**Hand-over after the visit to the automation teaching lab**

The lab wants a mobile base with a six-axis robot arm and gripper. Students will send it to a conveyor station, have it pick small workpieces and carry them away. They want about 20 a year for their group of colleges.

**At the station**
- The belt is 750 mm above the floor. The gripper must pick from straight above, up to 100 mm beyond the robot's own outline.
- Workpieces weigh up to 0.5 kg and are up to 25 mm across where gripped. They must go back within 1 mm.
- The base must creep sideways along the conveyor without turning.
- The robot must see the part it is about to grip.
- Other tools in the lab fit ISO 9409-1-31.5-4-M5, so ours must too.

**On the way**
- It carries 30 kg of trays, with at most 10 kg on any third of the carrying surface.
- It works in aisles 700 mm wide and turns on the spot. Parked, it passes under a shelf at 1.3 m.
- Speed is 0.6 m/s in any direction when empty and 0.25 m/s when loaded. It stops within 300 mm.
- It should notice an obstacle on any side before touching it.
- Two people lift it over doorsteps: 40 kg at most.

**Safety and power**
- After an emergency stop the arm must not sag and the part must not drop. Staff must then be able to move the arm by hand without drive power.
- It runs on 24 V and draws about 120 W in normal work. It needs 30 minutes away from the charger.

**Surroundings:** indoors, flat floor, some dust, careless hands. The lab repairs its own machines with hex keys.

**Our side:** we are a small machine builder. Two fitters assemble each robot singly, and we can't make press tools or injection moulds for this number.

The designer's answer:

**What the visit asks for**

The hard cases are a vertical pick over the belt, a stop with an uneven load, and the stretched arm with 0.5 kg. With 32 kg of robot (an estimate) and 30 kg of trays, a wheel carries 62 × 9.81 / 3 = 203 N on average. I allow 270 N for uneven loading.

**Moving sideways in a narrow aisle**

1. **Three omnidirectional wheels, 120° apart.** Two driven wheels with castors can't creep sideways. Four omnidirectional wheels need springing to keep all four on the floor. Three always stand. The bumper is 450 mm across.

2. **Wheels of 120 mm.** Each has two rows of three rubber rollers, staggered by 60°, so one row takes over from the other.

3. **Drive of 32:1.** A 3,600 rpm motor with a 16:1 gearhead drives a 16 to 32 tooth belt, which gives about 110 rpm and 0.69 m/s at the rim. Sideways, one wheel does the most: 1.8 N m / 0.06 m = 30 N. The other two give 15 N each at 60°, so the total is 45 N. A ramp of 1.3 m/s² needs 32 × 1.3 = 42 N.

4. **Overhung axles of C45.** Two 6001 bearings sit in a milled bracket, 14 mm apart from middle to middle. With 270 N on the outer row, 70 mm beyond the nearer bearing, the bearings see 1,620 and 1,350 N. The 12 mm axle bends at about 125 MPa at the pulley's keyway, before the notch effect.

**Getting the hand above the belt**

5. **A fixed column.** The finger tips are 181 mm below the wrist axis, so the wrist must be at 750 + 181 = 931 mm. An arm on the 162 mm deck would have its shoulder at 359 mm, 572 mm too low for a reach of 340 mm. A longer arm would need about 660 mm of links. I raise the arm plate to 750 mm instead, which puts the shoulder at 947 mm.

6. **Links of 165 and 177.5 mm.** With the elbow at its 18° limit, shoulder to wrist is 340 mm, or 115 mm beyond the bumper.

7. **Three welded stainless channels.** They are 2 mm thick and leave room for leads inside. Three M6 screws at radius 36 mm hold the arm: 3 × 4 kN × 0.15 × 0.036 m = 65 N m by friction, against joint 1's 37 N m peak. Dowels locate each end in one hole and one slot, so hole spacing can't jam them.

**Carrying trays without tipping**

8. **A platform in three segments.** It is 440 mm across, at 662 mm. The 2 mm segments go on round the finished column, and ribs bolted across each seam make them carry together.

9. **Two travel states.** Batteries and drives sit low. Empty with the arm folded, the ramp is 1.3 m/s²: about 15 N m tips it and 32 × 9.81 × 0.0785 m = 24.6 N m rights it, if the mass is centred. Loaded, it keeps to 0.3 m/s and 0.3 m/s². Driving with 10 kg centred 150 mm out on one side and the arm over it, I estimate 5.8 against 9 N m. If the power fails, though, the wheels brake with about 6.7 N m, and the batteries, in two of the three bays, take 1.5 N m off the 9. With the load about 160 mm out or more, the robot could then tip. The control program therefore turns the wheels only with the arm folded, which leaves 7.5 + 8.6 = 16 N m, and unfolds the arm only once they stand. So that it also stands firmly with the arm out, raised stops on the platform must keep every tray, however unevenly filled, centred within 150 mm; their places have to be worked out from the lab's trays, and they cost carrying surface. The model below still lacks these stops, the joint selector (14), the added sensors (15) and the rerouted lead (17), and I won't release it before all four are in.

**Six joints that hold still**

10. **Hollow strain-wave modules, 100:1.** A planetary gear with 15 arcminutes of play would move the tool 2.2 mm at 0.51 m. Each module has a frameless motor, a crossed roller bearing, a brake, encoders on rotor and output, and its own board.

11. **Three module sizes.** Size 17 at joints 4 to 6 would add 0.44 kg in bought parts alone, and about 1.4 N m at the shoulder.

| Joint | Needed, stretched (estimate) | Rated / peak | Brake |
|---|---|---|---|
| 1 | no weight on a level floor | 15 / 37 N m | 12 N m |
| 2 | 8.6 N m | 15 / 37 | 12 |
| 3 | 4.3 | 5.4 / 19 | 6 |
| 4 | 1.3 | 3.5 / 7.5 | 3 |
| 5 | 1.2 | 3.5 / 7.5 | 3 |
| 6 | 0.12 (0.5 kg, 25 mm off axis) | 3.5 / 7.5 | 3 |

The shoulder's figure is 2.6 kg of arm at about 0.24 m plus 0.5 kg at 0.51 m. The brakes slip below the reducers' peaks, so they may close in mid-move.

12. **Link frames of 7075.** Each is built round a closed tube, milled in one with its joint plates, because open plates twist. The nylon covers carry no arm loads.

13. **Gripper.** One pinion drives two racks on ball rails. 0.1 N m at a 3 mm pitch radius, shared by the two racks, gives about 16 N per finger. With friction of 0.5, two pads hold 16 N against the part's 4.9 N. The opening is 30 mm.

**Stopping without dropping anything**

14. **A staged stop.** The button first halts the arm and brakes the wheels electrically. After 1.5 s a relay cuts the drives and the joint brakes close. The gripper stays on a standby rail. A button on the arm's foot lifts the brakes from that rail. It needs a selector that frees one joint at a time; this changes the joint boards, and how fast an unsupported arm then sinks has to be tested.

15. **Nine infrared rangers and a contact bumper.** The rangers see 290 mm beyond the bumper. Ultrasonic sensors with wide, overlapping cones must be added on the chassis and up the tower for what these miss; their number has to be worked out and tried on chair legs and table edges.

**Power and leads**

16. **Two 12 V 6 Ah lead batteries.** They hold 144 Wh. About 60% is usable at this rate: 86 Wh / 120 W = 43 minutes.

17. **One bus through the arm.** A 3.5 mm cable runs from board to board through the hollow joints. The wrist camera's lead hangs outside, up to 80 mm beyond the bumper, and can snag. It must be clipped along the arm and down the column so that it passes the bumper only where the arm does, with loops tested over the joints' full travel.

**How the pieces are made**
- Chassis, column and platform: laser-cut stainless, bent or rolled, then welded. The deck is coated mild steel.
- Drive brackets, wheel stars, link frames, gripper body: milled aluminium.
- Module housings, hubs, shafts, axles: turned.
- Covers and head shells: nylon powder printing, which needs no mould.
- Rollers: rubber cured on bronze sleeves in a small two-part mould.
- Bought: motors, reducers, bearings, brakes, ball rails, batteries, PC, relay, cameras, sensors.

**Order of assembly**
1. Build the three drives and screw them under the deck. Add the wheel covers and column.
2. Fit the open head with PC and board, then the converter and relay.
3. Screw on the chassis tub from below, with sensors and batteries in it. Wire up and close the head.
4. Fit the arm plate with the arm's foot, then the platform segments.
5. Build the arm outward: module, frame, covers, threading the bus at each step. Finish with camera and gripper.
6. Close the foot, add the sensor rails and test the stop circuit, and that the wheels stand still while the arm is out.

For service, the head shells lift off singly, the right wing once the plugs in its socket panel are pulled. One cover of each link comes off with two screws, the upper arm's once its warning tape is cut; the other encloses a joint's boss, or two on the upper arm, and stays until every joint it encloses is unscrewed. Wheels and belts need the tub lowered.

**Check against the visit**

| Target | Verdict |
|---|---|
| Pick 100 mm beyond outline, belt at 750 | met beyond the bumper: 115 mm; missed beyond the camera lead, which hangs up to 50 mm ahead of the bumper until it is rerouted |
| Part 0.5 kg, 25 mm | met: torques above, 30 mm opening |
| Put back within 1 mm | to be tested, once the base's tilt under the moving arm is worked out: its rubber rollers give up to 2.5 mm |
| Sideways creep | met, with the arm folded |
| See the part | to be tested: the wrist camera sees it from above, but at the finger tips it lies 47 mm beside the lens axis and 105 mm ahead of the lens. At 8 mm focal length that takes a sensor over 2 × 8 × 47 / 105 = 7 mm wide; with a smaller one, the lens must be shorter or the camera tilted |
| Tool flange | met: ISO 9409-1-31.5-4-M5, with four M5 on 31.5 mm and a 20 mm recess |
| 30 kg, 10 kg on a third | missed until the tray stops are worked out: 10 kg on one side alone must be centred within 150 mm of the column's axis, and nothing keeps it there; stiffness to be tested, a corner should sink about 1.4 mm under 100 N |
| Aisle 700 mm | met: 450 mm over the bumper, about 600 mm round the camera lead, with the network and charging leads unplugged |
| Under 1.3 m | met: 1,166 mm parked |
| 0.6 and 0.25 m/s | met: 0.69 and 0.3 m/s |
| Stop in 300 mm | 0.25 m from 0.8 m/s by the ramp; to be tested. Missed if the power fails: the braking starts at about 1.2 m/s² and fades with speed, so without friction the empty robot rolls 0.8² / 1.2 = 0.53 m. It needs smaller brake resistors and a top speed nearer 0.6 m/s, both still to be worked out against tipping |
| Notice obstacles | missed for thin and overhanging ones: a chair leg can pass between two rangers and is only felt by the bumper, and the rangers look out at 53 mm, under a table's edge |
| 40 kg | 32 kg estimated; to be weighed |
| Stop holds arm and part; arm moved by hand | holding met: the brakes carry about 1.4 times the load or more, and the gripper stays powered; moving by hand missed until the joint selector is worked out: the button frees all six joints at once, so someone must support the arm; the 100:1 gears also resist, and how much has to be tested |
| 24 V, 120 W, 30 minutes | 43 minutes expected; to be tested |
| Repair with hex keys | met for the screws, which have hex sockets; missed inside the drives and joint modules, which also have press fits, E-clips or glue: the lab must be asked whether it will change these whole |
| Dust, careless hands | not shown: lip seals guard the joints, but the head's roof slots above the PC and the grilles in the arm's foot are open and need filter mats; how hard the arm can strike or pinch a hand must be worked out, and its torque and speed limited to suit |

**Weak spots**
- The wheels have no mechanical brake, so without power the base can roll on a slope. The lab's floor is flat, so I accept this; for use on ramps, the drives would need holding brakes.
- The axle's keyway needs a fatigue sum with its notch and the belt's pull, then an endurance test. If either fails, the axle must be thicker.
- The sideways ramp leaves only 3 N for rolling resistance. Rubber rollers can easily take more, so the control program must speed up sideways at less than 1.3 m/s², by a figure still to be measured.

design.py (build123d, millimetres) builds the pieces and their assembly, and ends with product, the parts list, where each made piece names the folder of its shop programs. Its other words: bodies: what moves as one, the first standing still; joins: how the copies of a body hold; joints: a tree, each at 0 in the pose drawn; stops: copies that meet at the end of a range; couples: gears, screws, belts and cables; rolls: how it runs on the floor; cables: drawn only; order: each copy with the way it comes from, and how far; show: about six seconds of the product at work; along: threaded on before the wire is fixed; carries: the load of its use; yearly: how many are made in a year; spec: the ratings, loads, sizes and flows of such a product; drives: what moves each axis; tools: tool points with their payload; tolerances: datums, sizes and fits that matter, by piece. Part 1 of 5:

FILE: design.py
"""+x is the robot's front."""

import math
from bisect import bisect
from collections import defaultdict
from functools import cache
from itertools import accumulate
from types import SimpleNamespace as Sizes

from build123d import *


# ---------------------------------------------------------------- screws: pitch, clearance hole, counterbore, cap head, button head, key
METRIC = {2: Sizes(pitch=0.4, clear=2.2, sink=4.2, cap=3.8, key=1.5),
          2.5: Sizes(pitch=0.45, clear=2.7, sink=5, cap=4.5, button=(4.7, 1.4), key=2),
          3: Sizes(pitch=0.5, clear=3.4, sink=6, cap=5.5, button=(5.7, 1.65), key=2.5),
          4: Sizes(pitch=0.7, clear=4.5, sink=8, cap=7, button=(7.6, 2.2), key=3),
          5: Sizes(pitch=0.8, clear=5.5, sink=9, cap=8.5, button=(9.5, 2.75), key=4),
          6: Sizes(pitch=1, clear=6.6, sink=11, cap=10, button=(10.5, 3.3), key=5)}
LEAD_IN, SLIP, PRESS, SNUG = 0.3, 0.04, 0.02, 0.01      # chamfer; play of a pilot; grip of a press fit, and of a bearing's seat

# ---------------------------------------------------------------- chassis
BUMPER_D, BUMPER_H, BUMPER_HOLE, BUMPER_LEAD = 450, 18, 3, (10, 30.5)   # its lead passes the ring at this angle and height
RING_R, RING_T, RING_Z, RING_TOP, RING_ANGLE = 218, 2, 15, 80, 359.9
FLOOR_T, FLOOR_TOP = 3, 28
WHEEL_WELL = (131, 54)                      # from this radius out, half width
SILL_W, SILL_T, SILL_ANGLE = 20, 2, 76
BAYS, WHEELS = (0, 120, 240), (60, 180, 300)
RANGERS, RANGER_Z, RANGER_R = 9, 53, 201.5
WINDOW_W, WINDOW_H = 9, 26
RANGER_EARS, HOLDER_W, HOLDER_FOOT, HOLDER_SCREW_R = 37, 10, 184, 189
BATTERY, BATTERY_R = (51, 151, 94), 156.5   # slim 12 V 6 Ah block, which tilts out over the sill
FOAM_T, FOAM_FITTED, FOAM = 3, 2, (40, 100)             # non-slip pad under each battery
BATTERY_Z = FLOOR_TOP + FOAM_FITTED
STRAP_W, STRAP_T, STRAP_AT, STRAP_SLOT, BUCKLE = 20, 1.5, 20, (25, 3.5), (4, 24, 14)    # two webbing straps round each
DECK_R, DECK_T, DECK_TOP = 205, 3, 162
DECK_Z = DECK_TOP - DECK_T
COVER_R, COVER_T, COVER_Z, COVER_FROM = 212, 3, 82.5, 126
FRONT_COVER_W, REAR_COVER_W, COVER_SCREW = 132, 176, (134, 55)
CABLE_HOLE, CABLE_HOLE_D, BAY_HOLE, BAY_HOLE_D = (-70, -68), 30, (80, 32), 16
BAY_TURN, COVER_LUG = -40, 3
CLINCH = {3: Sizes(hole=4.2, d=6.3, high=1.5), 4: Sizes(hole=5.4, d=7.9, high=2), 6: Sizes(hole=8.7, d=11, high=4)}  # self-clinching nuts
CONVERTER, CONVERTER_AT = (95, 45, 55), (125, -20)
RELAY, RELAY_AT = (45, 35, 70), (152, 22)

# ---------------------------------------------------------------- wheel drive: x runs outward along the axle
WHEEL_D, WHEEL_R, ROW_OFFSET = 120, 172, 15
AXLE_Z = WHEEL_D / 2
ROLLER_R, ROLLER_L, SLEEVE_D, SLEEVE_L, PIN_D, PIN_L = 17, 50, 10, 51.4, 6, 60
ROLLER_AT = WHEEL_D / 2 - ROLLER_R
FORK_ROOM = 4.5                             # between the forks' tips and the floor; a fully laden roller gives 2.5 at most
STAR_R, STAR_T, STAR_BOSS, STAR_CORE, FORK_W = WHEEL_D / 2 - FORK_ROOM, 14, 24, 24.5, 52
AXLE_D, COLLAR_D, KEY, KEY_DEPTH, KEYWAY_TO = 12, 16, 4, 2.5, 7.8       # keys DIN 6885
AXLE_TAIL, AXLE_THREAD, CLIP_GROOVE = 4, 12, (9, 1.15)  # for an E-clip DIN 6799, 9
BRACKET_FROM, BRACKET_T, BRACKET_SIDES, BRACKET_KNEE = 99, 24, (-30, 59), 95
BRACKET_TO = BRACKET_FROM + BRACKET_T
BRACKET_MID = BRACKET_FROM + BRACKET_T / 2
FLOOR_SCREWS, DECK_SCREWS, KEEPER_SCREWS = (-20, 20), (-20, 50), (-18, 18)
BEARING_D, BEARING_W, BEARING_SPACE, BEARING_SHOULDER = 28, 8, 6, 24    # 6001
SPACER_BORE, SPACER_RIM = 12.1, (23.4, 3)               # the inner spacer; its rim keeps it in line until the axle is in
PULLEY_FROM, PULLEY_W, BELT_W, BELT_T, BELT_PITCH, PULLEY_TEETH = 125, 14, 9, 1.14, 5, (16, 32)  # HTD 5M
BELT_CENTRES, MOTOR_SIDE = 71.4, 34                     # for a belt of 265
MOTOR_Z = AXLE_Z + math.sqrt(BELT_CENTRES ** 2 - MOTOR_SIDE ** 2)
BELT_ANGLE, BELT_TAKE_UP = math.degrees(math.acos(MOTOR_SIDE / BELT_CENTRES)), 2     # the motor slides so far in its slots, to tension the belt
PULLEY_HUB, SHAFT_WAY = (18, 7), 12                     # the motor pulley's set screw sits in a hub, beside the belt
MOTOR_D, MOTOR_L, MOTOR_FACE, MOTOR_PCD, MOTOR_PILOT, MOTOR_SHAFT = 42, 132, 117, 32, 22, 8
MOTOR_PILOT_ROOM, MOTOR_SUNK, BRACKET_WINDOW = 2.2, 3.2, ((-9, 111), (28, 56))
HUB_FROM, HUB_TO = WHEEL_R - ROW_OFFSET - STAR_T / 2, WHEEL_R + ROW_OFFSET + STAR_T / 2
AXLE_KEYS = ((WHEEL_R, 36), (PULLEY_FROM + 6, 12))      # middle, length

# ---------------------------------------------------------------- head
HEAD_R, HEAD_Z, HEAD_TOP, HEAD_WALL, HEAD_EDGE = 210, 187, 286, 2.5, 5
HEAD_BAND, HEAD_SWEEP, HEAD_FALL, WING_FALL = 78, 9, 0.08, 0.16
HEAD_NOTCH = (40, 50)                       # the column's room: back, half width
VENTS, VENT_PITCH, VENT_W, VENT_X = 9, 13, 3, (-180, -72)
HEAD_FLOOR_T = 3
HEAD_DECK = HEAD_Z + HEAD_FLOOR_T
MIDDLE_POSTS, WING_POSTS = ((-189, 52), (-189, -52), (-22, 65), (-22, -65)), ((-34, -178), (-135, -100))
HEAD_POST_D, HEAD_POST_FLOOR, HEAD_WELL, SCREW_CAP = 11, 3, 6.5, (8, 2)  # the shells are screwed down from above, under flush caps
CAP_RIBS = 0.35                             # by which a cap is wider than its seat
PLINTH_R, PLINTH_T, PLINTH_MID, PLINTH_ANGLE, PLINTH_SCREW = 200, 4, 124, 56, (192, 20)
HEAD_SPACERS = ((-24, 88), (-24, -88))
PANEL_AT, PANEL = 55, (14, 70, 56)          # socket panel, along the right wing's front
BUTTON_AT, BUTTON_D = (-38, 160), 16
PC, PC_AT = (110, 110, 45), (-117, 30)
BOARD, BOARD_AT, BOARD_HOLES, BOARD_T, BOARD_LIFT = (80, 72), (-79, -124), (72, 64), 1.6, 12
BOARD_PLUGS = Sizes(motors=((-20, 28), (0, 28), (20, 28)), rangers=((34, 17), (34, 2), (34, -13)), bumper=(-34, 20), button=(-34, 11),
                    computer=(-34, -3), logic=(-20, -29), drives=(18, -29), stop=(30, -23))

# ---------------------------------------------------------------- tower
PLATE_TOP, PLATE_T, PLATE_W, PLATE_X = 750, 8, 176, (-104, 102)
RIB_W, RIB_R, RIB_T = 30, 43, 2
RIB_ROOT = RIB_W / 2 * math.tan(math.radians(30))
END_T, FOOT_DISC_R, CAP_R = 5, 62, 54
COLUMN_Z, COLUMN_TOP = DECK_TOP + END_T, PLATE_TOP - PLATE_T - END_T
COLUMN_SCREW_R, COLUMN_SCREW_SPREAD, CAP_SCREW_R, TAIL_SCREW = 52, 18, 36, (-70, 0)
TOWER_DOWEL, FOOT_DOWELS, CAP_DOWELS = 5, (53, 120), (40, 85)           # at the column's ends: radius, angle to each side
DOWEL_SLOT = (6, TOWER_DOWEL + SLIP)        # length, width: the second dowel of each pair only clocks the piece
FUSE_SCREWS, CAMERA_SCREWS, DUCT_SCREWS, GUSSET_SCREWS = (245, 305), (365, 405), (460, 560), (602, 641)
RIB_HOLE_D, RIB_HOLE_Z = 14, 698            # a way for leads into each rib, above the platform
DUCT, DUCT_WALL, DUCT_Z, DUCT_MITRE = 30, 2, (433, 585), 45             # its lower mouth opens to the left
DUCT_LEAD, GRIP_Z = 2, 465                  # where the arm's lead runs in the duct, and its cord grip
PLATFORM_R, PLATFORM_TOP, PLATFORM_T, PLATFORM_BORE, SEGMENT_GAP, GRID = 220, 662, 2, 30, 1, 40
RIM_H, RIM_ANGLE = 13, 119.6
GUSSET_H, GUSSET_HEEL, GUSSET_TO, GUSSET_TIP = 66, 20, 200, 12
SEAM_RIB, SEAM_RIB_TAPER, SEAM_SCREWS, SEAM_SCREW_Z = (50, 26), 18, (125, 195), -19     # under each edge: from, depth
STOP_AT, STOP_POST = (160, -40), (16, 48)               # on the right segment's grid
PANEL_BUTTON = (12, 10, 14, 3)                          # reset and brake release: thread, its length, head, its height
STOP_BACKING = (44, 5)                      # spreads a blow on the stop button over the sheet
ROUTER_SCREWS = ((120, 80), (120, 120))                 # on the left segment's grid
PROFILE, SLOT, CORE_D, CORE_THREAD = (40, 20), 6, 4.2, 14               # 20 x 40 slotted profile
POST_AT, POST_H, RAIL_L, RAIL_HOLE_AT, RAIL_HOLE_D = (20, 64), 82, 175, 76, 6
RAILS = ((-1, 817, 19), (1, 782, 0))                    # side, height at the post, tilt
SENSOR_LEAD_D, TIE_D, TIE_TAIL, TIES = 4, 1.6, 15, (7, 9, 10)       # the marker camera's lead; its cable ties, and the bends that carry one
RAIL_STOP_Z = 793                           # a screw in the right post catches that rail when it is loosened

# ---------------------------------------------------------------- arm: axes
FOOT_H, WAIST_H = 112, 85                   # plate to the J1 seam, seam to J2
UPPER_ARM, FOREARM = 165, 177.5             # J2 to J3, J3 to J5
ELBOW_OFFSET, WRIST_OFFSET = 12, 64.5       # J4 above J3, J6 beside J4
ROLL_SEAM, TOOL_SEAM = 98, 62               # J3 to the J4 seam; J5 to the J6 seam
WRIST_AT = FOREARM - ROLL_SEAM
POSE = (-4, -60, 122, 0, 71, 0)             # J1 to J6, from the upright arm
RANGES = ((-150, 150), (-60, 100), (18, 140), (-170, 170), (-95, 135), (-170, 170))
SPEEDS = (60, 60, 75, 90, 90, 120)          # degrees a second

# ---------------------------------------------------------------- arm: skin
# Rows: place along the link, back, front, right, left, fullness (left, right), widest line.
WALL, PARTING, SEAM = 1.8, 0.7, 0.4
SKINS = {
    "waist": Sizes(start=0, end=39, rows=[
        (0.5, -50, 50, -50, 50, (2, 2), 0), (20, -48, 49, -50, 42, (2.8, 2), 0), (42, -45, 46, -50, 31.5, (5, 2.1), 0),
        (84, -39, 39, -51, 31.5, (6.5, 2.7), 0), (124, -39, 39, -51, 31.5, (6.5, 2.7), 0)]),
    "upper arm": Sizes(start=35, end=33, rows=[
        (-35, -37, 35, 32.5, 78, (2.6, 4.5), 56), (10, -43, 34, 32.5, 79, (2.6, 4.5), 56), (42, -51, 24, 32.5, 82, (2.3, 3.6), 56),
        (72, -53, 11, 27, 85, (2.1, 2.7), 56), (100, -50, 11, 29, 91, (2.3, 3), 56), (130, -42, 24, 32.5, 104, (3, 5), 56),
        (160, -34, 33, 32.5, 111.5, (4.2, 6.5), 56), (198, -33, 33, 32.5, 111.5, (4.2, 6.5), 56)]),
    "elbow": Sizes(start=31, end=0, rows=[
        (-31, -32, 30, -31, 31.5, (4, 2.1), 0), (8, -34, 30, -32, 31.5, (4, 2.1), 0), (36, -39, 27, -32, 31.5, (3.2, 2), 0),
        (68, -42, 22, -32, 31.5, (2.5, 2), 0), (97.5, -43, 19, -31, 31, (2, 2), 0)]),
    "forearm": Sizes(start=0, end=29, rows=[
        (0.5, -31, 31, -31, 31, (2, 2), 0), (25, -30, 31, -31.5, 35, (2.2, 2.6), 0), (50, -29, 30, -31.5, 43, (3, 4), 0),
        (74, -29, 29, -31.5, 49, (4, 5.5), 0), (108.5, -29, 29, -31.5, 49, (4, 5.5), 0)]),
    "wrist": Sizes(start=27, end=0, rows=[
        (-27, -27, 27, -28, 32, (4, 2.3), 0), (6, -27, 27, -29, 32, (4, 2.3), 0), (38, -28, 28, -29, 31, (2.6, 2.1), 0),
        (61.5, -28, 28, -28, 28, (2, 2), 0)]),
}
FOOT_ROWS = [(0, -53, 53, -99, 54, (2, 6), 0), (45, -52, 52, -98, 53, (2, 6), 0), (72, -52, 52, -96, 52, (2, 5.5), 0),
             (92, -51, 51, -76, 51, (2, 3.4), 0), (111.5, -50, 50, -51, 50, (2, 2), 0)]  # right, left, back, front
HAND_ROWS = [(0.5, -28, 28, -28, 28, (2, 2), 0), (18, -28, 28, -28, 28, (2, 2), 0), (34, -27, 27, -28, 28, (2.2, 2.2), 0),
             (43, -24, 24, -28, 28, (2.6, 2.6), 0), (49, -19, 19, -26, 26, (3, 3), 0)]
TEACH_AT, TEACH_D = (-10.3, 78, 210, 32.5), 9    # teach button on the elbow: x, z, angle, radius
TAPE_AT, TAPE_W, TAPE_T = 84, 13, 0.3       # warning tape round the upper arm

# ---------------------------------------------------------------- arm: joint modules; z = 0 is the gear housing's face
def module(size, d, cup, cup_d, ties, flex, stator, out_screw, watts, rated, peak, brake, grams):
    """ties, flex: pitch circle, thread and number of the circular spline's and the flexspline's screws, which carry the peak torque by friction.
    brake: name, N m and watts. It holds 1.4 times the stretched arm's weight or more, and slips well under the reducer's peak."""
    return Sizes(size=size, d=d, gear=HUB_END + cup, cup_d=cup_d, ties=ties, flex=flex, stator=stator, out_screw=out_screw,
                 watts=watts, rated=rated, peak=peak, brake=brake, grams=grams, spline=d - 2, race=(d - 22, d - 11), room=d - 13, seal=(d - 20, d - 14),
                 face_pcd=d - 5.5, out_pcd=d - 28, boss=d - 16, ring=d + 2, cup_boss=flex[0] + 2 * flex[1])


RACE_W, HUB_END, HUB_TOP, SPLINE_W, LIP, RATIO = 5, 7.5, 7.5, 4.5, 2, 100
NIP = 0.03                                  # housing and hub are faced so much shorter than each bearing's measured rings, which are thus clamped
DIAPHRAGM_ROOM = 0.8                        # between the clamp plate and the flexspline's diaphragm, which swings 0.1
LARGE = module(17, 62, 12.5, 43, (54, 3, 8), (21, 3, 8), (48, 23), 3, 60, 15, 37, ("Brake", 0.12, 3),
               Sizes(spline=50, cup=22, wave=32, race=32, stator=85, rotor=18))
MEDIUM = module(14, 52, 11, 35.5, (44, 2.5, 8), (17, 2.5, 8), (38, 22), 3, 40, 5.4, 19, ("Elbow brake", 0.06, 2),
                Sizes(spline=32, cup=13, wave=20, race=25, stator=45, rotor=15))
SMALL = module(11, 42, 11, 28, (35, 2.5, 4), (13.5, 2.5, 4), (29, 17), 2.5, 15, 3.5, 7.5, ("Wrist brake", 0.03, 2),
               Sizes(spline=21, cup=9, wave=12, race=17, stator=26, rotor=7))
MODULES = (LARGE, LARGE, MEDIUM, SMALL, SMALL, SMALL)
TIE_START = {8: 22.5, 4: 27}                # the first tie screw's angle, by their number
RING_PLATE, PILOT, SEAL_W, DOWEL, CABLE_BORE, FLEX_PILOT, FLEX_BOSS = 5, 1.5, 4, (2, 6), 7.5, 9, 2
DOWEL_HOLE = DOWEL[0] + 0.02                # slip-fit reamer, for the pieces that slide over a module's pressed dowels
TUBE_D, TUBE_BORE, TUBE_PLAY, SEAL_SQUEEZE = 6, 5, 0.02, 0.35
BUSH_BORES = (4.5, 4.5, 4.5, 4.5, 6.5, 4.5)             # narrower than the tube, but for J5's, in which the bus steps aside to its socket
# Behind the circular spline, measured from its back:
ROTOR_BEARING, FRONT_BEARING, REAR_BEARING = (10, 15, 4), 1.5, 18.5     # 6700
BEARING_PLAY, WAVE_SPRING = 0.02, (14.8, 13.2, 1.2)     # of both outer rings in their seats; the spring behind the rear one, drawn a little into the brake
STATOR_Z, STATOR_L, MOTOR_END, TIE_SEAT = 6, 12, 20, 25
SHAFT_D, SHAFT_SEAT, SHAFT_FLAT, SHAFT_BORE, SHAFT_NOSE, SHAFT_END = 12, 9, 4.1, 7, 3.3, 31
WAVE, WAVE_HUB, TUBE_SEAL = (0.3, 4.3), (14, 5.5), (10, 2)      # the wave generator: from, to; its hub: across, to; the seal 6 x 10 x 2 in it
BRAKE_Z, BRAKE, BRAKE_PCD, BRAKE_ROOM, BRAKE_SUNK, BRAKE_HUB = 23.5, (26, 7), 21, 27.5, 2.1, (13, 4)
BRAKE_SEAT = -BRAKE_Z - 0.5
SPRING_FREE, SPRING_FITTED = 1.6, BRAKE_Z - REAR_BEARING - ROTOR_BEARING[2]     # the wave spring's heights
CODE_DISC, CODE_HUB, CODE_READ_R = (26, 7.6, 0.8), (12, 2.8), 10.7      # the motor's optical disc: across, bore, thick; its hub; where it is read
READ_HEAD, READ_ANGLE, READ_PEG, READ_PEG_AT = (4.8, 7, 2), -36, (1, 1.2), (-1.3, 2)    # under the board, on two pegs
READ_PLUG, READ_PLUG_AT = (6.2, 3.6, 1.75), (10.1, -135)        # its socket, JST SUR with 5 poles: radius, angle
MAGNET, MAGNET_Z, MAGNET_READ_R = (12, 2), 32.6, 8      # the output's ring, the only magnet near the board; its seat; where it is read
TUBE_FRONT, TUBE_END, TUBE_COLLAR = 24.5, 36.6, (6.5, 1)        # the cable tube stops on a step in the hub, and the ring on its collar
DRIVER_Z, DRIVER_D, DRIVER_BORE, DRIVER_PCD, DRIVER_HOLE, INSULATOR_T = 35.5, 42, 9, 34, 2.4, 0.5
RIM_Z, DRIVER_TOP = DRIVER_Z - INSULATOR_T, DRIVER_Z + BOARD_T
PLUG, OUTLET, PLUG_AT = (10.5, 5, 4.2), (10.5, 5, 10), (14.5, -13)      # the bus comes in at a low socket on top of the board, and leaves at a tall one
BUS_D, GRIP_LEAD_D, BUS_INSET = 3.5, 2, 1.8             # the bus; its last length, to the gripper; from a socket's top to the bus's middle
BUS_BEND, BUS_Z = -PLUG_AT[1] - OUTLET[1] / 2, DRIVER_TOP + OUTLET[2] - BUS_INSET       # from the outlet it bends at three diameters into the axis
GUIDE_NOSE, GUIDE_BORE, GUIDE_FLANGE, GUIDE_ROOM, GUIDE_LIP = 0.4, 6.1, (10.5, 3), 0.15, 0.3    # the cable guide in the board's bore
MOTOR_PLUG, BRAKE_PLUG, LEAD_PLUG_R, LEAD_PITCH = (4.5, 7, 6), (4.5, 5, 6), 15.75, 2    # under the board, each in a slot of the brake housing
LEAD_R, LEAD_HOLE, LEAD_HOLE_R, LEAD_SLOT, PHASE_D = 13.2, 6, 14, 8, 1.3                # three sleeved cores of 0.5 mm2
TEACH_PLUG, TEACH_PLUG_AT = (5, 3.5, 4), (11.5, -6)

# ---------------------------------------------------------------- arm: frames, each a closed tube milled in one with its joints' plates
TUBE_FLAT, WRIST_FLAT, CAMERA_FLAT, END_PLATE, SIDE_GRIP = 26, 25, 24, 6, 10
SIDE_PLATES = {"waist": (21, TUBE_FLAT), "upper arm": (37, 42), "elbow": (22, TUBE_FLAT), "forearm": (-TUBE_FLAT, -21), "wrist": (22, WRIST_FLAT)}  # y of their faces
# r, bore: the tube; joint: where it meets the block round the side plate; flats on it: (angle, distance, half width)
# foot: that block's width there; depth: the y to which it reaches; horn: where its cheeks end beside the module; slot: its room for the hub's screws
TUBES = {"waist": Sizes(r=24, bore=41, joint=40, flats=((90, TUBE_FLAT, 8), (270, TUBE_FLAT, 8)), foot=(-24, 24), depth=0, horn=76),
         "forearm": Sizes(r=21, bore=37, joint=44, flats=((90, TUBE_FLAT, 5), (270, TUBE_FLAT, 8)), foot=(-21, 21), depth=0, horn=72),
         "elbow": Sizes(r=24, bore=43, joint=44, flats=((90, TUBE_FLAT, 5), (270, TUBE_FLAT, 4)), foot=(-27, 13), depth=0, eye=21, slot=31),
         "wrist": Sizes(r=24, bore=43, joint=20, flats=((90, WRIST_FLAT, 4.5), (180, CAMERA_FLAT, 6.5)), foot=(-19.5, 19.5), depth=14.5, eye=20.5, slot=20)}
BEAM = Sizes(x=-12, r=15, straight=(44, 116), ends=(10, 154), top=71, bore=24, bore_y=54.5, hub_r=27, screw_room=41, outlet=(16, 120))   # upper arm
# Cover screws (x, z, y of their seat): right cover, left cover.
COVER_POSTS = {"waist": ([(0, z, -TUBE_FLAT) for z in (14, 33)], [(0, z, TUBE_FLAT) for z in (20, 48)]),
               "upper arm": ([(BEAM.x, z, SIDE_PLATES["upper arm"][0]) for z in (50, 106)], [(BEAM.x, z, BEAM.top) for z in (42, 99)]),
               "elbow": ([(13, 24, TUBES["elbow"].depth), (-ELBOW_OFFSET, 62, -TUBE_FLAT)], [(-ELBOW_OFFSET, z, TUBE_FLAT) for z in (52, 78)]),
               "forearm": ([(0, z, -TUBE_FLAT) for z in (22, 50)], [(0, z, TUBE_FLAT) for z in (16, 37)]),
               "wrist": ([(x, -16, SIDE_PLATES["wrist"][0]) for x in (-5, 5)], [(0, z, WRIST_FLAT) for z in (25, 38)])}
POST_D, POST_FLOOR = 8, 2
FOOT_PLATE_T, FOOT_PLATE, PILLAR_D, PILLAR_PCD, PILLAR_THREAD, FOOT_RING_D = 8, (-89, 44, 48), 14, 78, 10, 95      # plate: back, front, radius
PILLAR_L = FOOT_H - 1 - RING_PLATE - FOOT_PLATE_T
SPIGOT, PILLAR_SUNK = (8, 2), 2.5           # the seat for each end of a pillar, and its lower screw's counterbore
FOOT_SCREWS, FOOT_PAD, FOOT_WINDOW = ((-11, 4.5), (11, 4.5)), 6, (60, 16, 66)      # cover screws (y, z) and their grip
FOOT_VENT, FOOT_VENT_RINGS, FOOT_VENT_W, FOOT_VENT_ANGLE = (-47, 40), (8, 13, 18), 2.5, 70    # round grille (x, z) in each side
CONTROLLER, CONTROLLER_X, CONTROLLER_SCREWS = (38, 66, 60), -70, ((-70, 20), (-70, -20))
FOOT_SOCKETS, RELEASE_AT = ((16, 54), (-16, 54), (0, 30)), (20, 30)

# ---------------------------------------------------------------- hand and wrist camera
FLANGE_D, FLANGE_T, FLANGE_PCD, FLANGE_RECESS = 40, 9, 31.5, (20, 4)    # ISO 9409-1-31.5-4-M5
FLANGE_FLOOR, FLANGE_SUNK = FLANGE_T - FLANGE_RECESS[1], 1.5            # the heads of its own screws lie under the recess's floor
GRIPPER_D, GRIPPER_BASE, GRIPPER_TOP, GRIPPER_POST = 48, 12.2, 34, (15.6, 14, 22)   # its two posts: width, from, to
GRIPPER_SLOT, COUNTERSINK = (6, 19.5, 45), 11.2         # for the bus: width, length, angle; ISO 10642 M5
RAIL_PLATE_T, RAIL_PLATE_SCREW, HAND_SCREW, HAND_PAD = 3, 18, 21, (17.5, 9, 5)      # the cover's pads: from, width, grip
GUIDE_FLOOR = GRIPPER_TOP + RAIL_PLATE_T
BALL_RAIL, CARRIAGE, BALL_RAIL_X, BALL_RAIL_SCREW, CARRIAGE_SCREW = (5, 40, 3.6), (12, 19.6, 4.5, 6), 10.5, 15, 4   # size 5, long carriage
STOP_PIN, STOP_PIN_X, STOP_PIN_DEPTH = (2, 10), 5.5, 3.5
GRIP_MOTOR, GRIP_MOTOR_PCD, GRIP_PILOT, GRIP_SHAFT = (26, 21.5), 20, 7, (3, 12.5)   # flat gear motor, 2619 class
GRIP_FLAT = 1                               # from the axis to the flat of the motor's shaft
GRIP_DRIVER, GRIP_DRIVER_AT = (6, 20, 20), (17, -2)
GEAR_MODULE, PINION_TEETH, PINION_SHIFT, RACK_T, BACKLASH, RACK_BACK, RACK_TAIL, RACK_EAR = 0.5, 12, 0.3, 3.5, 0.05, 9.5, 19, (17, 6)
PITCH_R = GEAR_MODULE * PINION_TEETH / 2
MESH_R, RACK_Z = PITCH_R + PINION_SHIFT * GEAR_MODULE, GUIDE_FLOOR + CARRIAGE[3]
STROKE, OPENING = 15, 6                     # each finger: travel, and how far it stands open
LUG_X, LUG_TOP, FINGER_T, FINGER_W, FINGER_HOLE, FINGER_Z, FINGER_SCREWS = 6, 65, 5, 20, 6, (50, 92), (53.5, 62)
PAD, PAD_Z, PAD_SCREWS, FACING_T = (24, 9), (78, 119), ((-5, 85), (5, 85)), 1
CAMERA_X, CAMERA_W, CAMERA_Z, LENS, CAMERA_SCREWS_Z = -47, 24, (6, 42), (23, 34), (14, 34)
CAMERA_SOCKET, ANGLED_PLUG = ((0, 0), (7, 2), 4), (8, 22, 20)           # micro USB in the camera's back; its plug
CAMERA_LUG, CAMERA_PLATE, BRACKET_HALF, CAMERA_EDGE = (31, 14), 2, 9, 7

# ================================================================ features
LOW, HIGH = (Align.CENTER, Align.CENTER, Align.MIN), (Align.CENTER, Align.CENTER, Align.MAX)
MIDDLE = [(0, 0)]


def polar(radius, angle):
    return radius * math.cos(math.radians(angle)), radius * math.sin(math.radians(angle))


def bolt_circle(pcd, start=0, count=4):
    return [polar(pcd / 2, start + k * 360 / count) for k in range(count)]


def swung(points, angle):
    """The points turned about the origin."""
    c, s = polar(1, angle)
    return [(x * c - y * s, x * s + y * c) for x, y in points]


def top(z):
    return Plane.XY.offset(z)


def under(z):
    """A face that looks down, with x kept and y reversed."""
    return Plane((0, 0, z), x_dir=(1, 0, 0), z_dir=(0, 0, -1))


def flank(y, side):
    """A face at y that looks along side * y; flat(points, side) are its (x, z) places."""
    return Plane((0, y, 0), x_dir=(1, 0, 0), z_dir=(0, side, 0))


def flat(points, side):
    return [(a, -side * b) for a, b in points]


def front(x, side=1):
    """A face at x that looks along side * x, with places (y, side * z)."""
    return Plane((x, 0, 0), x_dir=(0, 1, 0), z_dir=(side, 0, 0))


def chamfered(corners):
    """A turned outline (r, z); a third number is that corner's chamfer."""
    points = []
    for k, (r, z, *size) in enumerate(corners):
        here = Vector(r, z)
        neighbours = (corners[k - 1], corners[(k + 1) % len(corners)])
        points += [tuple(here + (Vector(*n[:2]) - here).normalized() * size[0])[:2] for n in neighbours] if size else [(r, z)]
    return points


def turned(corners):
    with BuildSketch(Plane.XZ) as outline:
        Polygon(*chamfered(corners), align=None)
    revolve(outline.sketch, Axis.Z)


def boss(face, points, d, height):
    with Locations(face), Locations(*points):
        Cylinder(d / 2, height, align=LOW)


def drill(face, points, d, depth):
    with Locations(face), Locations(*points):
        Cylinder(d / 2, depth, align=HIGH, mode=Mode.SUBTRACT)


def tap(face, points, size, depth):
    """A blind thread, drilled two pitches deeper."""
    pitch = METRIC[size].pitch
    drill(face, points, size, depth)
    drill(face, points, size - pitch, depth + 2 * pitch)


def ream(face, points, d, depth):
    """A blind reamed hole, drilled half a millimetre deeper."""
    drill(face, points, d, depth)
    drill(face, points, d - 0.1, depth + 0.5)


def lead_in(face, points, d):
    """The chamfer at the mouth of a seat."""
    with Locations(face), Locations(*points):
        Cone(d / 2, d / 2 + LEAD_IN, LEAD_IN, align=HIGH, mode=Mode.SUBTRACT)


def counterbore(face, points, size, depth, sunk=0):
    drill(face, points, METRIC[size].clear, depth)
    if sunk:
        drill(face, points, METRIC[size].sink, sunk)


def block(xs, ys, zs, mode=Mode.ADD):
    with Locations((min(xs), min(ys), min(zs))):
        Box(abs(xs[1] - xs[0]), abs(ys[1] - ys[0]), abs(zs[1] - zs[0]), align=Align.MIN, mode=mode)


def flatted_bore(d, flat_at):
    """The bore for a shaft with a flat toward x."""
    with BuildSketch() as bore:
        Circle((d + SLIP) / 2)
        split(bisect_by=Plane.YZ.offset(flat_at + SLIP / 2), keep=Keep.BOTTOM)
    return bore.sketch


def belt_line(*circles):
    """The outline drawn tight round two circles (x, y, r); a radius of 0 is not allowed."""
    (ax, ay, ar), (bx, by, br) = circles
    way = math.degrees(math.atan2(by - ay, bx - ax))
    spread = math.degrees(math.acos((ar - br) / math.hypot(bx - ax, by - ay)))
    on = lambda x, y, r, angle: Vector(x, y) + Vector(*polar(r, way + angle))
    a1, a2, b1, b2 = on(ax, ay, ar, spread), on(ax, ay, ar, -spread), on(bx, by, br, spread), on(bx, by, br, -spread)
    return Face(Wire([Edge.make_three_point_arc(a1, on(ax, ay, ar, 180), a2), Edge.make_line(a2, b2),
                      Edge.make_three_point_arc(b2, on(bx, by, br, 0), b1), Edge.make_line(b1, a1)]))


def eye_and_foot(eye, left, right):
    """The outline from a straight foot, left to right, drawn tight round the circle (x, y, r)."""
    centre, ends = Vector(*eye[:2]), [Vector(*left), Vector(*right)]
    away = (centre - (ends[0] + ends[1]) / 2).normalized()
    touches = []
    for end, other in (ends, ends[::-1]):
        to = end - centre
        way, spread = math.degrees(math.atan2(to.Y, to.X)), math.degrees(math.acos(eye[2] / to.length))
        touches.append(max((centre + Vector(*polar(eye[2], way + s * spread)) for s in (1, -1)), key=lambda p: p.dot(end - other)))
    return Face(Wire([Edge.make_line(*ends), Edge.make_line(ends[1], touches[1]),
                      Edge.make_three_point_arc(touches[1], centre + away * eye[2], touches[0]), Edge.make_line(touches[0], ends[0])]))


def sector(inner, outer, angle):
    """A ring's part, symmetric about x."""
    at = lambda r, a: Vector(*polar(r, a * angle / 2))
    return Face(Wire([Edge.make_three_point_arc(at(outer, -1), at(outer, 0), at(outer, 1)), Edge.make_line(at(outer, 1), at(inner, 1)),
                      Edge.make_three_point_arc(at(inner, 1), at(inner, 0), at(inner, -1)), Edge.make_line(at(inner, -1), at(outer, -1))]))


def bent(corners, thickness, radius):
    """The section of a bent strip along its middle line."""
    with BuildSketch() as strip:
        with BuildLine():
            FilletPolyline(*corners, radius=radius + thickness / 2)
        trace(line_width=thickness)
    return strip.sketch


# ================================================================ lofted bodies
ALONG_Z = Plane(origin=(0, 0, 0), x_dir=(0, 0, 1), z_dir=(0, 1, 0))


def section_wire(x, y0, y1, z0, z1, n, mid):
    """The outline across X at x: y0 to y1 wide at height mid, z0 to z1 high. n (above, below): 2 an ellipse, 6 nearly square."""
    y, half, edges = (y0 + y1) / 2, (y1 - y0) / 2, []
    for high, power in zip((z1 - mid, z0 - mid), n):
        turns = [k * math.pi / 400 for k in range(401)]
        rise = [abs(math.sin(t)) ** (2 / power) if 0 < k < 400 else 0 for k, t in enumerate(turns)]
        fine = [Vector(x, y + half * math.copysign(abs(math.cos(t)) ** (2 / power), math.cos(t)), mid + high * r) for t, r in zip(turns, rise)]
        run = [0, *accumulate((b - a).length for a, b in zip(fine, fine[1:]))]
        spots = [(bisect(run, s := run[-1] * k / 12) - 1, s) for k in range(1, 12)]
        points = [fine[0], *(fine[i] + (fine[i + 1] - fine[i]) * ((s - run[i]) / (run[i + 1] - run[i])) for i, s in spots), fine[-1]]
        ways = [Vector(0, 0, way * high).normalized() * (run[-1] / 12) for way in (1, -1)]
        edges.append(Edge.make_spline(points, ways, parameters=list(range(13)), scale=False))
    return Wire(edges)


def round_end(row, depth):
    """Rows that close an end over depth, as if its section were swung about the joint's axis."""
    x, y0, y1, z0, z1, n, mid = row
    y, out = (y0 + y1) / 2, []
    for f in (0.12, 0.2, 0.3, 0.4, 0.5, 0.6, 0.7, 0.8, 0.87, 0.93, 0.97, 0.99, 1):
        above, below = ((1 - (1 - f * f) ** (p / 2)) ** (1 / p) for p in n)
        out.append((x + depth * (1 - math.sqrt(1 - f * f)), y + (y0 - y) * f, y + (y1 - y) * f, mid + (z0 - mid) * below, mid + (z1 - mid) * above,
                    tuple(2 + (p - 2) * f for p in n), mid))
    return out


def even(rows, count=24):
    """Rows at even steps, on curves that pass through the given ones and never overshoot them."""
    flat = [(*r[:5], *r[5], r[6]) for r in rows]
    steps = [math.hypot(b[0] - a[0], max(abs(v - u) for u, v in zip(a[1:5], b[1:5]))) for a, b in zip(flat, flat[1:])]
    rates = [[(v - u) / h for u, v in zip(a, b)] for a, b, h in zip(flat, flat[1:], steps)]
    slopes = [rates[0], *([2 * p * q / (p + q) if p * q > 0 else 0 for p, q in zip(a, b)] for a, b in zip(rates, rates[1:])), rates[-1]]
    out = []
    for i in range(count):
        s, k = i * sum(steps) / (count - 1), 0
        while k < len(steps) - 1 and s > steps[k]:
            s, k = s - steps[k], k + 1
        t, h = s / steps[k], steps[k]
        r = [(1 + 2 * t) * (1 - t) ** 2 * a + t * (1 - t) ** 2 * h * p + t * t * (3 - 2 * t) * b + t * t * (t - 1) * h * q
             for a, b, p, q in zip(flat[k], flat[k + 1], slopes[k], slopes[k + 1])]
        out.append((*r[:5], (r[5], r[6]), r[7]))
    return out


def lofted(rows, wall=0.0, start=0, end=0, at=ALONG_Z, count=24):
    """A smooth solid through rows. start, end: the depth of a round end, or 0 for an open one. With wall: the room inside."""
    if wall:
        near = [(rows[max(k - 1, 0)], rows[min(k + 1, len(rows) - 1)]) for k in range(len(rows))]
        rows = [(r[0], *(r[i] + wall * math.hypot(1, (b[i] - a[i]) / (b[0] - a[0])) * (1 if i % 2 else -1) for i in range(1, 5)), *r[5:])
                for r, (a, b) in zip(rows, near)]
    for way, depth in ((1, start), (-1, end)):
        first, *rest = rows[::way]
        first = (first[0] + way * (wall if depth else -0.3 * bool(wall)), *first[1:])
        rows = ((round_end(first, way * (depth - wall)) if depth else [first]) + rest)[::way]
    return Solid.make_loft([at * section_wire(*r) for r in even(rows, count)])


@cache
def skin(link, wall=0.0):
    s = SKINS[link]
    return lofted(s.rows, wall, s.start, s.end, count=32 if s.start and s.end else 24)


@cache
def hollow_skin(link):
    return skin(link).cut(skin(link, WALL))


# ================================================================ chassis
def on_drives(points):
    """The same places (outward, across) at each of the three wheels."""
    return [p for angle in WHEELS for p in swung(points, angle)]


def unit_screws(at, size):
    return [(at[0] + x, at[1] + y) for x, y in swung([(s * (size[0] / 2 - 10), 0) for s in (-1, 1)], BAY_TURN)]


RANGER_ANGLES = [k * 360 / RANGERS for k in range(RANGERS)]
STRAP_SLOTS = [Rot(0, 0, angle) * Pos(BATTERY_R + sx * (BATTERY[0] + STRAP_T) / 2, sy * STRAP_AT) for angle in BAYS[1:] for sx in (-1, 1) for sy in (-1, 1)]
COLUMN_SCREWS = [polar(COLUMN_SCREW_R, a + s * COLUMN_SCREW_SPREAD) for a in WHEELS for s in (-1, 1)]
CAP_SCREWS = [polar(CAP_SCREW_R, a) for a in WHEELS]
COLUMN_PINS, CAP_PINS = ([polar(radius, s * angle) for s in (-1, 1)] for radius, angle in (FOOT_DOWELS, CAP_DOWELS))
HEAD_SCREWS = [polar(PLINTH_SCREW[0], side * PLINTH_MID + s * PLINTH_SCREW[1]) for side in (1, -1) for s in (-1, 1)] + list(HEAD_SPACERS)
COVER_SCREWS = [(COVER_SCREW[0], s * COVER_SCREW[1]) for s in (-1, 1)]
BOARD_SCREWS = [(sx * BOARD_HOLES[0] / 2, sy * BOARD_HOLES[1] / 2) for sx in (-1, 1) for sy in (-1, 1)]
PC_SCREWS = [(sx * (PC[0] / 2 - 10), sy * (PC[1] / 2 - 10)) for sx, sy in ((-1, -1), (1, 1))]
PANEL_SCREWS = [(-PANEL[0] / 2, s * (PANEL[1] / 2 - 8)) for s in (-1, 1)]
WING_FRONT = Pos(0, -HEAD_BAND) * Rot(0, 0, -HEAD_SWEEP)
PANEL_PLACE = WING_FRONT * Pos(-HEAD_WALL - 1, -PANEL_AT, HEAD_DECK)


def make_chassis_floor():
    with BuildPart() as part:
        with BuildSketch():
            Circle(RING_R - RING_T - 0.2)
            with PolarLocations(WHEEL_WELL[0] + 60, 3, WHEELS[0]):
                RectangleRounded(120, 2 * WHEEL_WELL[1], 6, mode=Mode.SUBTRACT)
            with Locations(*on_drives(COVER_SCREWS)):
                Circle(5, mode=Mode.SUBTRACT)       # for the key
            with Locations(*STRAP_SLOTS):
                SlotOverall(*STRAP_SLOT, rotation=90, mode=Mode.SUBTRACT)
        extrude(amount=FLOOR_T)
        face = top(FLOOR_T)
        counterbore(face, on_drives([(BRACKET_MID, t) for t in FLOOR_SCREWS]), 5, FLOOR_T)
        drill(face, [polar(HOLDER_SCREW_R, a) for a in RANGER_ANGLES], METRIC[3].clear, FLOOR_T)
        drill(face, HEAD_SPACERS, 10, FLOOR_T)      # for the key
    return part.part


def make_chassis_ring():
    """Rolled, with its seam under the rear cover."""
    with BuildPart() as part:
        extrude(sector(RING_R - RING_T, RING_R, RING_ANGLE), RING_TOP - RING_Z)
        with Locations((0, 0, RANGER_Z - RING_Z)), PolarLocations(RING_R, RANGERS):
            Box(10, WINDOW_W, WINDOW_H, mode=Mode.SUBTRACT)
        drill(Plane(Rot(0, 0, BUMPER_LEAD[0]) * front(RING_R + 1).location), [(0, BUMPER_LEAD[1] - RING_Z)], BUMPER_HOLE, 5)
    return part.part


def make_bay_sill():
    with BuildPart() as part:
        extrude(sector(RING_R - SILL_W, RING_R, SILL_ANGLE), SILL_T)
    return part.part


def make_ranger_holder():
    """Stands behind a window; the origin is under the ranger's back."""
    height = RANGER_Z - FLOOR_TOP
    with BuildPart() as part:
        with BuildSketch(Plane.XZ):
            back = HOLDER_FOOT - RANGER_R
            Polygon((0, 0), (0, height + 23), (-8, height + 23), (-8, 20), (back, 11), (back, 0), align=None)
        extrude(amount=HOLDER_W / 2, both=True)
        drill(front(0), [(0, height + s * RANGER_EARS / 2) for s in (-1, 1)], 2.3, 8)
        drill(under(0), [(HOLDER_SCREW_R - RANGER_R, 0)], 2.3, 16)
    return part.part


def make_deck():
    with BuildPart() as part:
        Cylinder(DECK_R, DECK_T, align=LOW)
        face = top(DECK_T)
        counterbore(face, on_drives([(BRACKET_MID, t) for t in DECK_SCREWS]), 5, DECK_T)
        counterbore(face, HEAD_SCREWS + unit_screws(CONVERTER_AT, CONVERTER) + unit_screws(RELAY_AT, RELAY), 4, DECK_T)
        drill(face, COLUMN_SCREWS, CLINCH[6].hole, DECK_T)
        drill(face, COLUMN_PINS, TOWER_DOWEL, DECK_T)
        drill(face, on_drives(COVER_SCREWS), 3, DECK_T)
        drill(face, [CABLE_HOLE], CABLE_HOLE_D, DECK_T)
        drill(face, [BAY_HOLE], BAY_HOLE_D, DECK_T)
    return part.part


def wheel_cover(width, top_z, roof):
    """Slides in over a wheel, its two lugs under the deck."""
    half = width / 2
    with BuildPart() as part:
        with BuildSketch(top(COVER_Z)):
            Circle(COVER_R)
            with Locations((COVER_FROM + 100, 0)):
                Rectangle(200, width, mode=Mode.INTERSECT)
        extrude(amount=top_z - COVER_Z)
        fillet(part.edges().filter_by(Axis.Z).group_by(Axis.X)[-1], 3)
        if roof:
            fillet([e for e in part.faces().sort_by(Axis.Z)[-1].edges() if e.center().X > COVER_FROM + 1], 2)
        with BuildSketch(top(COVER_Z)):
            Circle(COVER_R - COVER_T)
            Rectangle(2 * COVER_R, width - 2 * COVER_T, mode=Mode.INTERSECT)
        extrude(amount=top_z - COVER_Z - roof, mode=Mode.SUBTRACT)
        for s in (-1, 1):
            block((COVER_FROM, COVER_SCREW[0] + 8), (s * (COVER_SCREW[1] - 7), s * (half - 1)), (DECK_Z - COVER_LUG, DECK_Z))
        with Locations((0, 0, DECK_Z)):
            Cylinder(DECK_R + 0.5, DECK_T + 0.3 if roof else top_z, align=LOW, mode=Mode.SUBTRACT)
        counterbore(top(DECK_Z), COVER_SCREWS, 3, COVER_LUG)
        block((0, COVER_FROM + 20), (-width, width), (0, DECK_Z - 24), Mode.SUBTRACT)    # room for the batteries
    return part.part


def make_front_wheel_cover():
    return wheel_cover(FRONT_COVER_W, DECK_TOP + 0.3 + COVER_T, COVER_T)


def make_rear_wheel_cover():
    return wheel_cover(REAR_COVER_W, HEAD_Z - 0.5, 0)


# ================================================================ wheel drive
MOTOR_SCREWS = [(MOTOR_SIDE + x, MOTOR_Z + y) for x, y in bolt_circle(MOTOR_PCD, 45)]

def make_drive_bracket():
    """Lies on its inner face's plane: x across, y up from the floor, z outward along the axle."""
    low, high = BRACKET_SIDES
    axle, motor = [(0, AXLE_Z)], [(MOTOR_SIDE, MOTOR_Z)]
    with BuildPart() as part:
        with BuildSketch() as plate:
            Polygon((low, FLOOR_TOP), (-low, FLOOR_TOP), (high, BRACKET_KNEE), (high, DECK_Z), (low, DECK_Z), align=None)
            fillet(plate.vertices(), 3)
            with Locations(BRACKET_WINDOW[0]):
                RectangleRounded(*BRACKET_WINDOW[1], 8, mode=Mode.SUBTRACT)
        extrude(amount=BRACKET_T)
        inner = under(0)
        drill(inner, flat(axle, 1), BEARING_D - SNUG, 2 * BEARING_W + BEARING_SPACE)
        lead_in(inner, flat(axle, 1), BEARING_D - SNUG)
        drill(inner, flat(axle, 1), BEARING_SHOULDER, BRACKET_T)
        tap(inner, flat([(t, AXLE_Z) for t in KEEPER_SCREWS], 1), 4, 9)
        seat = MOTOR_FACE - BRACKET_FROM
        for points, width, z0, z1 in ((motor, MOTOR_D + 1, 0, seat), (motor, MOTOR_PILOT + 0.2, seat, seat + MOTOR_PILOT_ROOM),
                                      (motor, SHAFT_WAY, seat, BRACKET_T), (MOTOR_SCREWS, METRIC[3].clear, seat, BRACKET_T),
                                      (MOTOR_SCREWS, METRIC[3].sink, BRACKET_T - MOTOR_SUNK, BRACKET_T)):
            with BuildSketch(top(z0)), Locations(*points):
                SlotCenterToCenter(BELT_TAKE_UP, width, rotation=BELT_ANGLE)
            extrude(amount=z1 - z0, mode=Mode.SUBTRACT)
        tap(flank(FLOOR_TOP, -1), flat([(t, BRACKET_T / 2) for t in FLOOR_SCREWS], -1), 5, 10)
        tap(flank(DECK_Z, 1), flat([(t, BRACKET_T / 2) for t in DECK_SCREWS], 1), 5, 10)
    return part.part


def bearing_spacer_outline():
    bore, r = BEARING_SHOULDER / 2, (BEARING_D - 0.1) / 2
    return [(bore, 0), (r, 0, LEAD_IN), (r, BEARING_SPACE, LEAD_IN), (bore, BEARING_SPACE)]


def make_bearing_spacer():
    with BuildPart() as part:
        turned(bearing_spacer_outline())
    return part.part


def inner_spacer_outline():
    bore, r, rim, step = SPACER_BORE / 2, COLLAR_D / 2, SPACER_RIM[0] / 2, (BEARING_SPACE - SPACER_RIM[1]) / 2
    return [(bore, 0, LEAD_IN), (r, 0), (r, step), (rim, step, LEAD_IN), (rim, BEARING_SPACE - step, LEAD_IN), (r, BEARING_SPACE - step),
            (r, BEARING_SPACE), (bore, BEARING_SPACE, LEAD_IN)]


def make_inner_spacer():
    """Lies between the inner rings, and is faced to the length of the outer spacer."""
    with BuildPart() as part:
        turned(inner_spacer_outline())
    return part.part


def axle_outline():
    """z is the distance from the robot's middle."""
    r, collar, start, end = (AXLE_D + SNUG) / 2, PULLEY_FROM + PULLEY_W, BRACKET_FROM - AXLE_TAIL, HUB_TO - 0.5
    seat, root, groove = (AXLE_D - PRESS) / 2, CLIP_GROOVE[0] / 2, BRACKET_FROM - CLIP_GROOVE[1]
    return [(0, start), (r, start, 0.5), (r, groove), (root, groove), (root, BRACKET_FROM), (r, BRACKET_FROM),
            (r, collar), (COLLAR_D / 2, collar, LEAD_IN), (COLLAR_D / 2, HUB_FROM, LEAD_IN), (seat, HUB_FROM), (seat, end, 0.5), (0, end)]


def make_axle():
    with BuildPart() as part:
        turned(axle_outline())
        tap(top(HUB_TO - 0.5), MIDDLE, 5, AXLE_THREAD)
        with BuildSketch(front(AXLE_D / 2 - KEY_DEPTH)):
            for middle, length in AXLE_KEYS:
                with Locations((0, middle)):
                    SlotOverall(length, KEY, rotation=90)
        extrude(amount=KEY, mode=Mode.SUBTRACT)
    return part.part


STAR_FORKS = (30, 150, 270)     # the keyway lies on x, so that a second star, turned over, stands 60 degrees on


def make_wheel_star():
    with BuildPart() as part:
        with BuildSketch() as star:
            Circle(STAR_R)
            with PolarLocations(STAR_CORE + 25, 3, STAR_FORKS[0]):
                RectangleRounded(50, FORK_W, 4.5, mode=Mode.SUBTRACT)
            crotch = PIN_L / 2 / math.sin(math.radians(60))
            with PolarLocations(0, 3, STAR_FORKS[0] + 60):
                Polygon((crotch, 0), (crotch + polar(50, 60)[0], -polar(50, 60)[1]), (crotch + polar(50, 60)[0], polar(50, 60)[1]),
                        align=None, mode=Mode.SUBTRACT)
            fillet([v for v in star.vertices() if abs(math.hypot(v.X, v.Y) - crotch) < 0.01], 5)
        extrude(amount=STAR_T / 2, both=True)
        boss(top(0), MIDDLE, STAR_BOSS, ROW_OFFSET)
        drill(top(ROW_OFFSET), MIDDLE, AXLE_D, 2 * ROW_OFFSET)
        block((0, KEYWAY_TO), (-KEY / 2, KEY / 2), (-STAR_T, ROW_OFFSET), Mode.SUBTRACT)
        for angle in STAR_FORKS:
            drill(Plane(roller_place(angle) * Pos(0, 0, PIN_L / 2)), MIDDLE, PIN_D - PRESS, PIN_L)
    return part.part


def roller_place(angle):
    return Rot(0, 0, angle) * Pos(ROLLER_AT, 0, 0) * Rot(90, 0, 0)


def make_roller():
    """A barrel of 85 Shore A, whose flank is an arc of the wheel's rim."""
    half = ROLLER_L / 2
    end = math.sqrt((WHEEL_D / 2) ** 2 - half ** 2) - ROLLER_AT
    with BuildPart() as part:
        with BuildSketch(Plane.XZ):
            with BuildLine():
                Polyline((end, -half), (SLEEVE_D / 2, -half), (SLEEVE_D / 2, half), (end, half))
                ThreePointArc((end, half), (ROLLER_R, 0), (end, -half))
            make_face()
        revolve(axis=Axis.Z)
    return part.part


def roller_sleeve_outline():
    bore, r, half = (PIN_D + 0.1) / 2, SLEEVE_D / 2, SLEEVE_L / 2
    return [(bore, -half), (r, -half, LEAD_IN), (r, half, LEAD_IN), (bore, half)]


def make_roller_sleeve():
    with BuildPart() as part:
        turned(roller_sleeve_outline())
    return part.part


# ================================================================ head
def head_plan(inset):
    """The rear half of a disc, its front swept back beside the middle band, less the column's room."""
    far = HEAD_R + 10
    swept = -(far - HEAD_BAND) * math.tan(math.radians(HEAD_SWEEP))
    with BuildSketch() as plan:
        Circle(HEAD_R - inset)
        Polygon((-inset, -HEAD_BAND), (-inset, HEAD_BAND), (swept - inset, far), (-far, far), (-far, -far), (swept - inset, -far),
                align=None, mode=Mode.INTERSECT)
        fillet([v for v in plan.vertices() if abs(v.Y) > HEAD_BAND + 1], 9 - inset)
        RectangleRounded(2 * (HEAD_NOTCH[0] + inset), 2 * (HEAD_NOTCH[1] + inset), 12 + inset, mode=Mode.SUBTRACT)
    return plan.sketch


def head_roof(side, inset=0):
    """The top of the middle band (0) or of a wing."""
    return Plane((0, side * HEAD_BAND, HEAD_TOP - inset), z_dir=(-HEAD_FALL, side * WING_FALL, 1))


def head_piece(side, posts):
    """One of the head's three shells, on hollow posts that a straight driver goes down."""
    across = (-HEAD_BAND + 0.2, HEAD_BAND - 0.2) if side == 0 else (side * (HEAD_BAND + 0.2), side * 2 * HEAD_R)
    bodies = []
    for inset in (0, HEAD_WALL):
        with BuildPart() as solid:
            extrude(top(HEAD_Z - inset) * head_plan(inset), HEAD_TOP)
            block((-2 * HEAD_R, 1), (across[0] - (side or 1) * inset, across[1] + (side or 1) * inset), (0, 2 * HEAD_TOP), Mode.INTERSECT)
            split(bisect_by=head_roof(side, inset), keep=Keep.BOTTOM)
            roof = solid.faces().sort_by(Axis.Z)[-1]
            rim = [e for e in roof.edges() if math.hypot(e.center().X, e.center().Y) > (HEAD_BAND + 30 if side == 0 else 0)
                   and abs(abs(e.center().Y) - HEAD_BAND) > HEAD_WALL + 1]
            fillet(rim, HEAD_EDGE - inset)
        bodies.append(solid.part)
    with BuildPart() as part:
        add(bodies[0])
        add(bodies[1], mode=Mode.SUBTRACT)
        for x, y in posts:
            boss(top(HEAD_DECK), [(x, y)], HEAD_POST_D, roof_height(x, y) - HEAD_DECK - HEAD_WALL / 2)
            drill(on_roof(x, y), MIDDLE, *SCREW_CAP)
        counterbore(top(HEAD_TOP), posts, 3, HEAD_TOP - HEAD_DECK)
        drill(top(HEAD_TOP), posts, HEAD_WELL, HEAD_TOP - HEAD_DECK - HEAD_POST_FLOOR)
    return part.part


def roof_height(x, y):
    return HEAD_TOP + HEAD_FALL * x - WING_FALL * max(abs(y) - HEAD_BAND, 0)


def on_roof(x, y):
    return Plane((x, y, roof_height(x, y)), z_dir=head_roof((y > HEAD_BAND) - (y < -HEAD_BAND)).z_dir)


def make_head_middle():
    with BuildPart() as part:
        add(head_piece(0, MIDDLE_POSTS))
        with BuildSketch(top(HEAD_TOP)):
            with Locations((sum(VENT_X) / 2, 0)), GridLocations(0, VENT_PITCH, 1, VENTS):
                SlotOverall(VENT_X[1] - VENT_X[0], VENT_W)
        extrude(amount=-25, mode=Mode.SUBTRACT)
    return part.part


def make_head_right_wing():
    with BuildPart() as part:
        add(head_piece(-1, WING_POSTS))
        with Locations(PANEL_PLACE * Pos(2, 0, PANEL[2] / 2 + 2)):
            Box(8, PANEL[1] - 6, PANEL[2] - 10, mode=Mode.SUBTRACT)
    return part.part


BUTTON_PLACE = on_roof(*BUTTON_AT)


def make_head_left_wing():
    with BuildPart() as part:
        add(mirror(head_piece(-1, WING_POSTS), Plane.XZ, mode=Mode.PRIVATE))
        drill(BUTTON_PLACE.offset(1), MIDDLE, BUTTON_D + 0.3, 6)
    return part.part


HEAD_POSTS = [*MIDDLE_POSTS, *WING_POSTS, *flat(WING_POSTS, 1)]


def make_head_floor():
    with BuildPart() as part:
        extrude(head_plan(HEAD_WALL + 0.5), HEAD_FLOOR_T)
        face = top(HEAD_FLOOR_T)
        counterbore(face, [(PC_AT[0] + x, PC_AT[1] + y) for x, y in PC_SCREWS]
                    + [tuple((PANEL_PLACE * Pos(*p)).position)[:2] for p in PANEL_SCREWS], 3, HEAD_FLOOR_T)
        drill(face, HEAD_POSTS + [(BOARD_AT[0] + x, BOARD_AT[1] + y) for x, y in BOARD_SCREWS], CLINCH[3].hole, HEAD_FLOOR_T)
        drill(face, HEAD_SCREWS, CLINCH[4].hole, HEAD_FLOOR_T)
        drill(face, [CABLE_HOLE], CABLE_HOLE_D, HEAD_FLOOR_T)
    return part.part


def make_head_plinth():
    height, screws = HEAD_Z - DECK_TOP, [polar(PLINTH_SCREW[0], s * PLINTH_SCREW[1]) for s in (-1, 1)]
    with BuildPart() as part:
        extrude(sector(PLINTH_R - PLINTH_T, PLINTH_R, PLINTH_ANGLE), height)
        boss(top(0), screws, 15, height)
        counterbore(top(height), screws, 4, height)
    return part.part


def make_base_board():
    """Microcontroller, three H-bridges, ranger and bumper inputs"""
    with BuildPart() as part:
        with BuildSketch():
            RectangleRounded(*BOARD, 3)
        extrude(amount=BOARD_T)
        drill(top(BOARD_T), BOARD_SCREWS, 3.2, BOARD_T)
    return part.part


# ================================================================ tower
RIB_SCREWS = FUSE_SCREWS + CAMERA_SCREWS + DUCT_SCREWS + GUSSET_SCREWS


def make_column_channel():
    """One of the column's three ribs."""
    half, face = (RIB_W - RIB_T) / 2, RIB_R - RIB_T / 2
    with BuildPart() as part:
        extrude(bent([(RIB_ROOT, -half), (face, -half), (face, half), (RIB_ROOT, half)], RIB_T, RIB_T), COLUMN_TOP - COLUMN_Z, dir=(0, 0, 1))
        drill(front(RIB_R), [(0, z - COLUMN_Z) for z in RIB_SCREWS], CLINCH[4].hole, RIB_T)
        drill(front(RIB_R), [(0, RIB_HOLE_Z - COLUMN_Z)], RIB_HOLE_D, RIB_T)
    return part.part


def dowel_seats(face, pins, depth):
    """A reamed hole for the first dowel, and for the second a milled slot that points at the first."""
    first, second = pins
    drill(face, [first], TOWER_DOWEL, depth)
    with BuildSketch(face) as slot, Locations(second):
        SlotOverall(*DOWEL_SLOT, rotation=90)
    extrude(slot.sketch, -depth, mode=Mode.SUBTRACT)
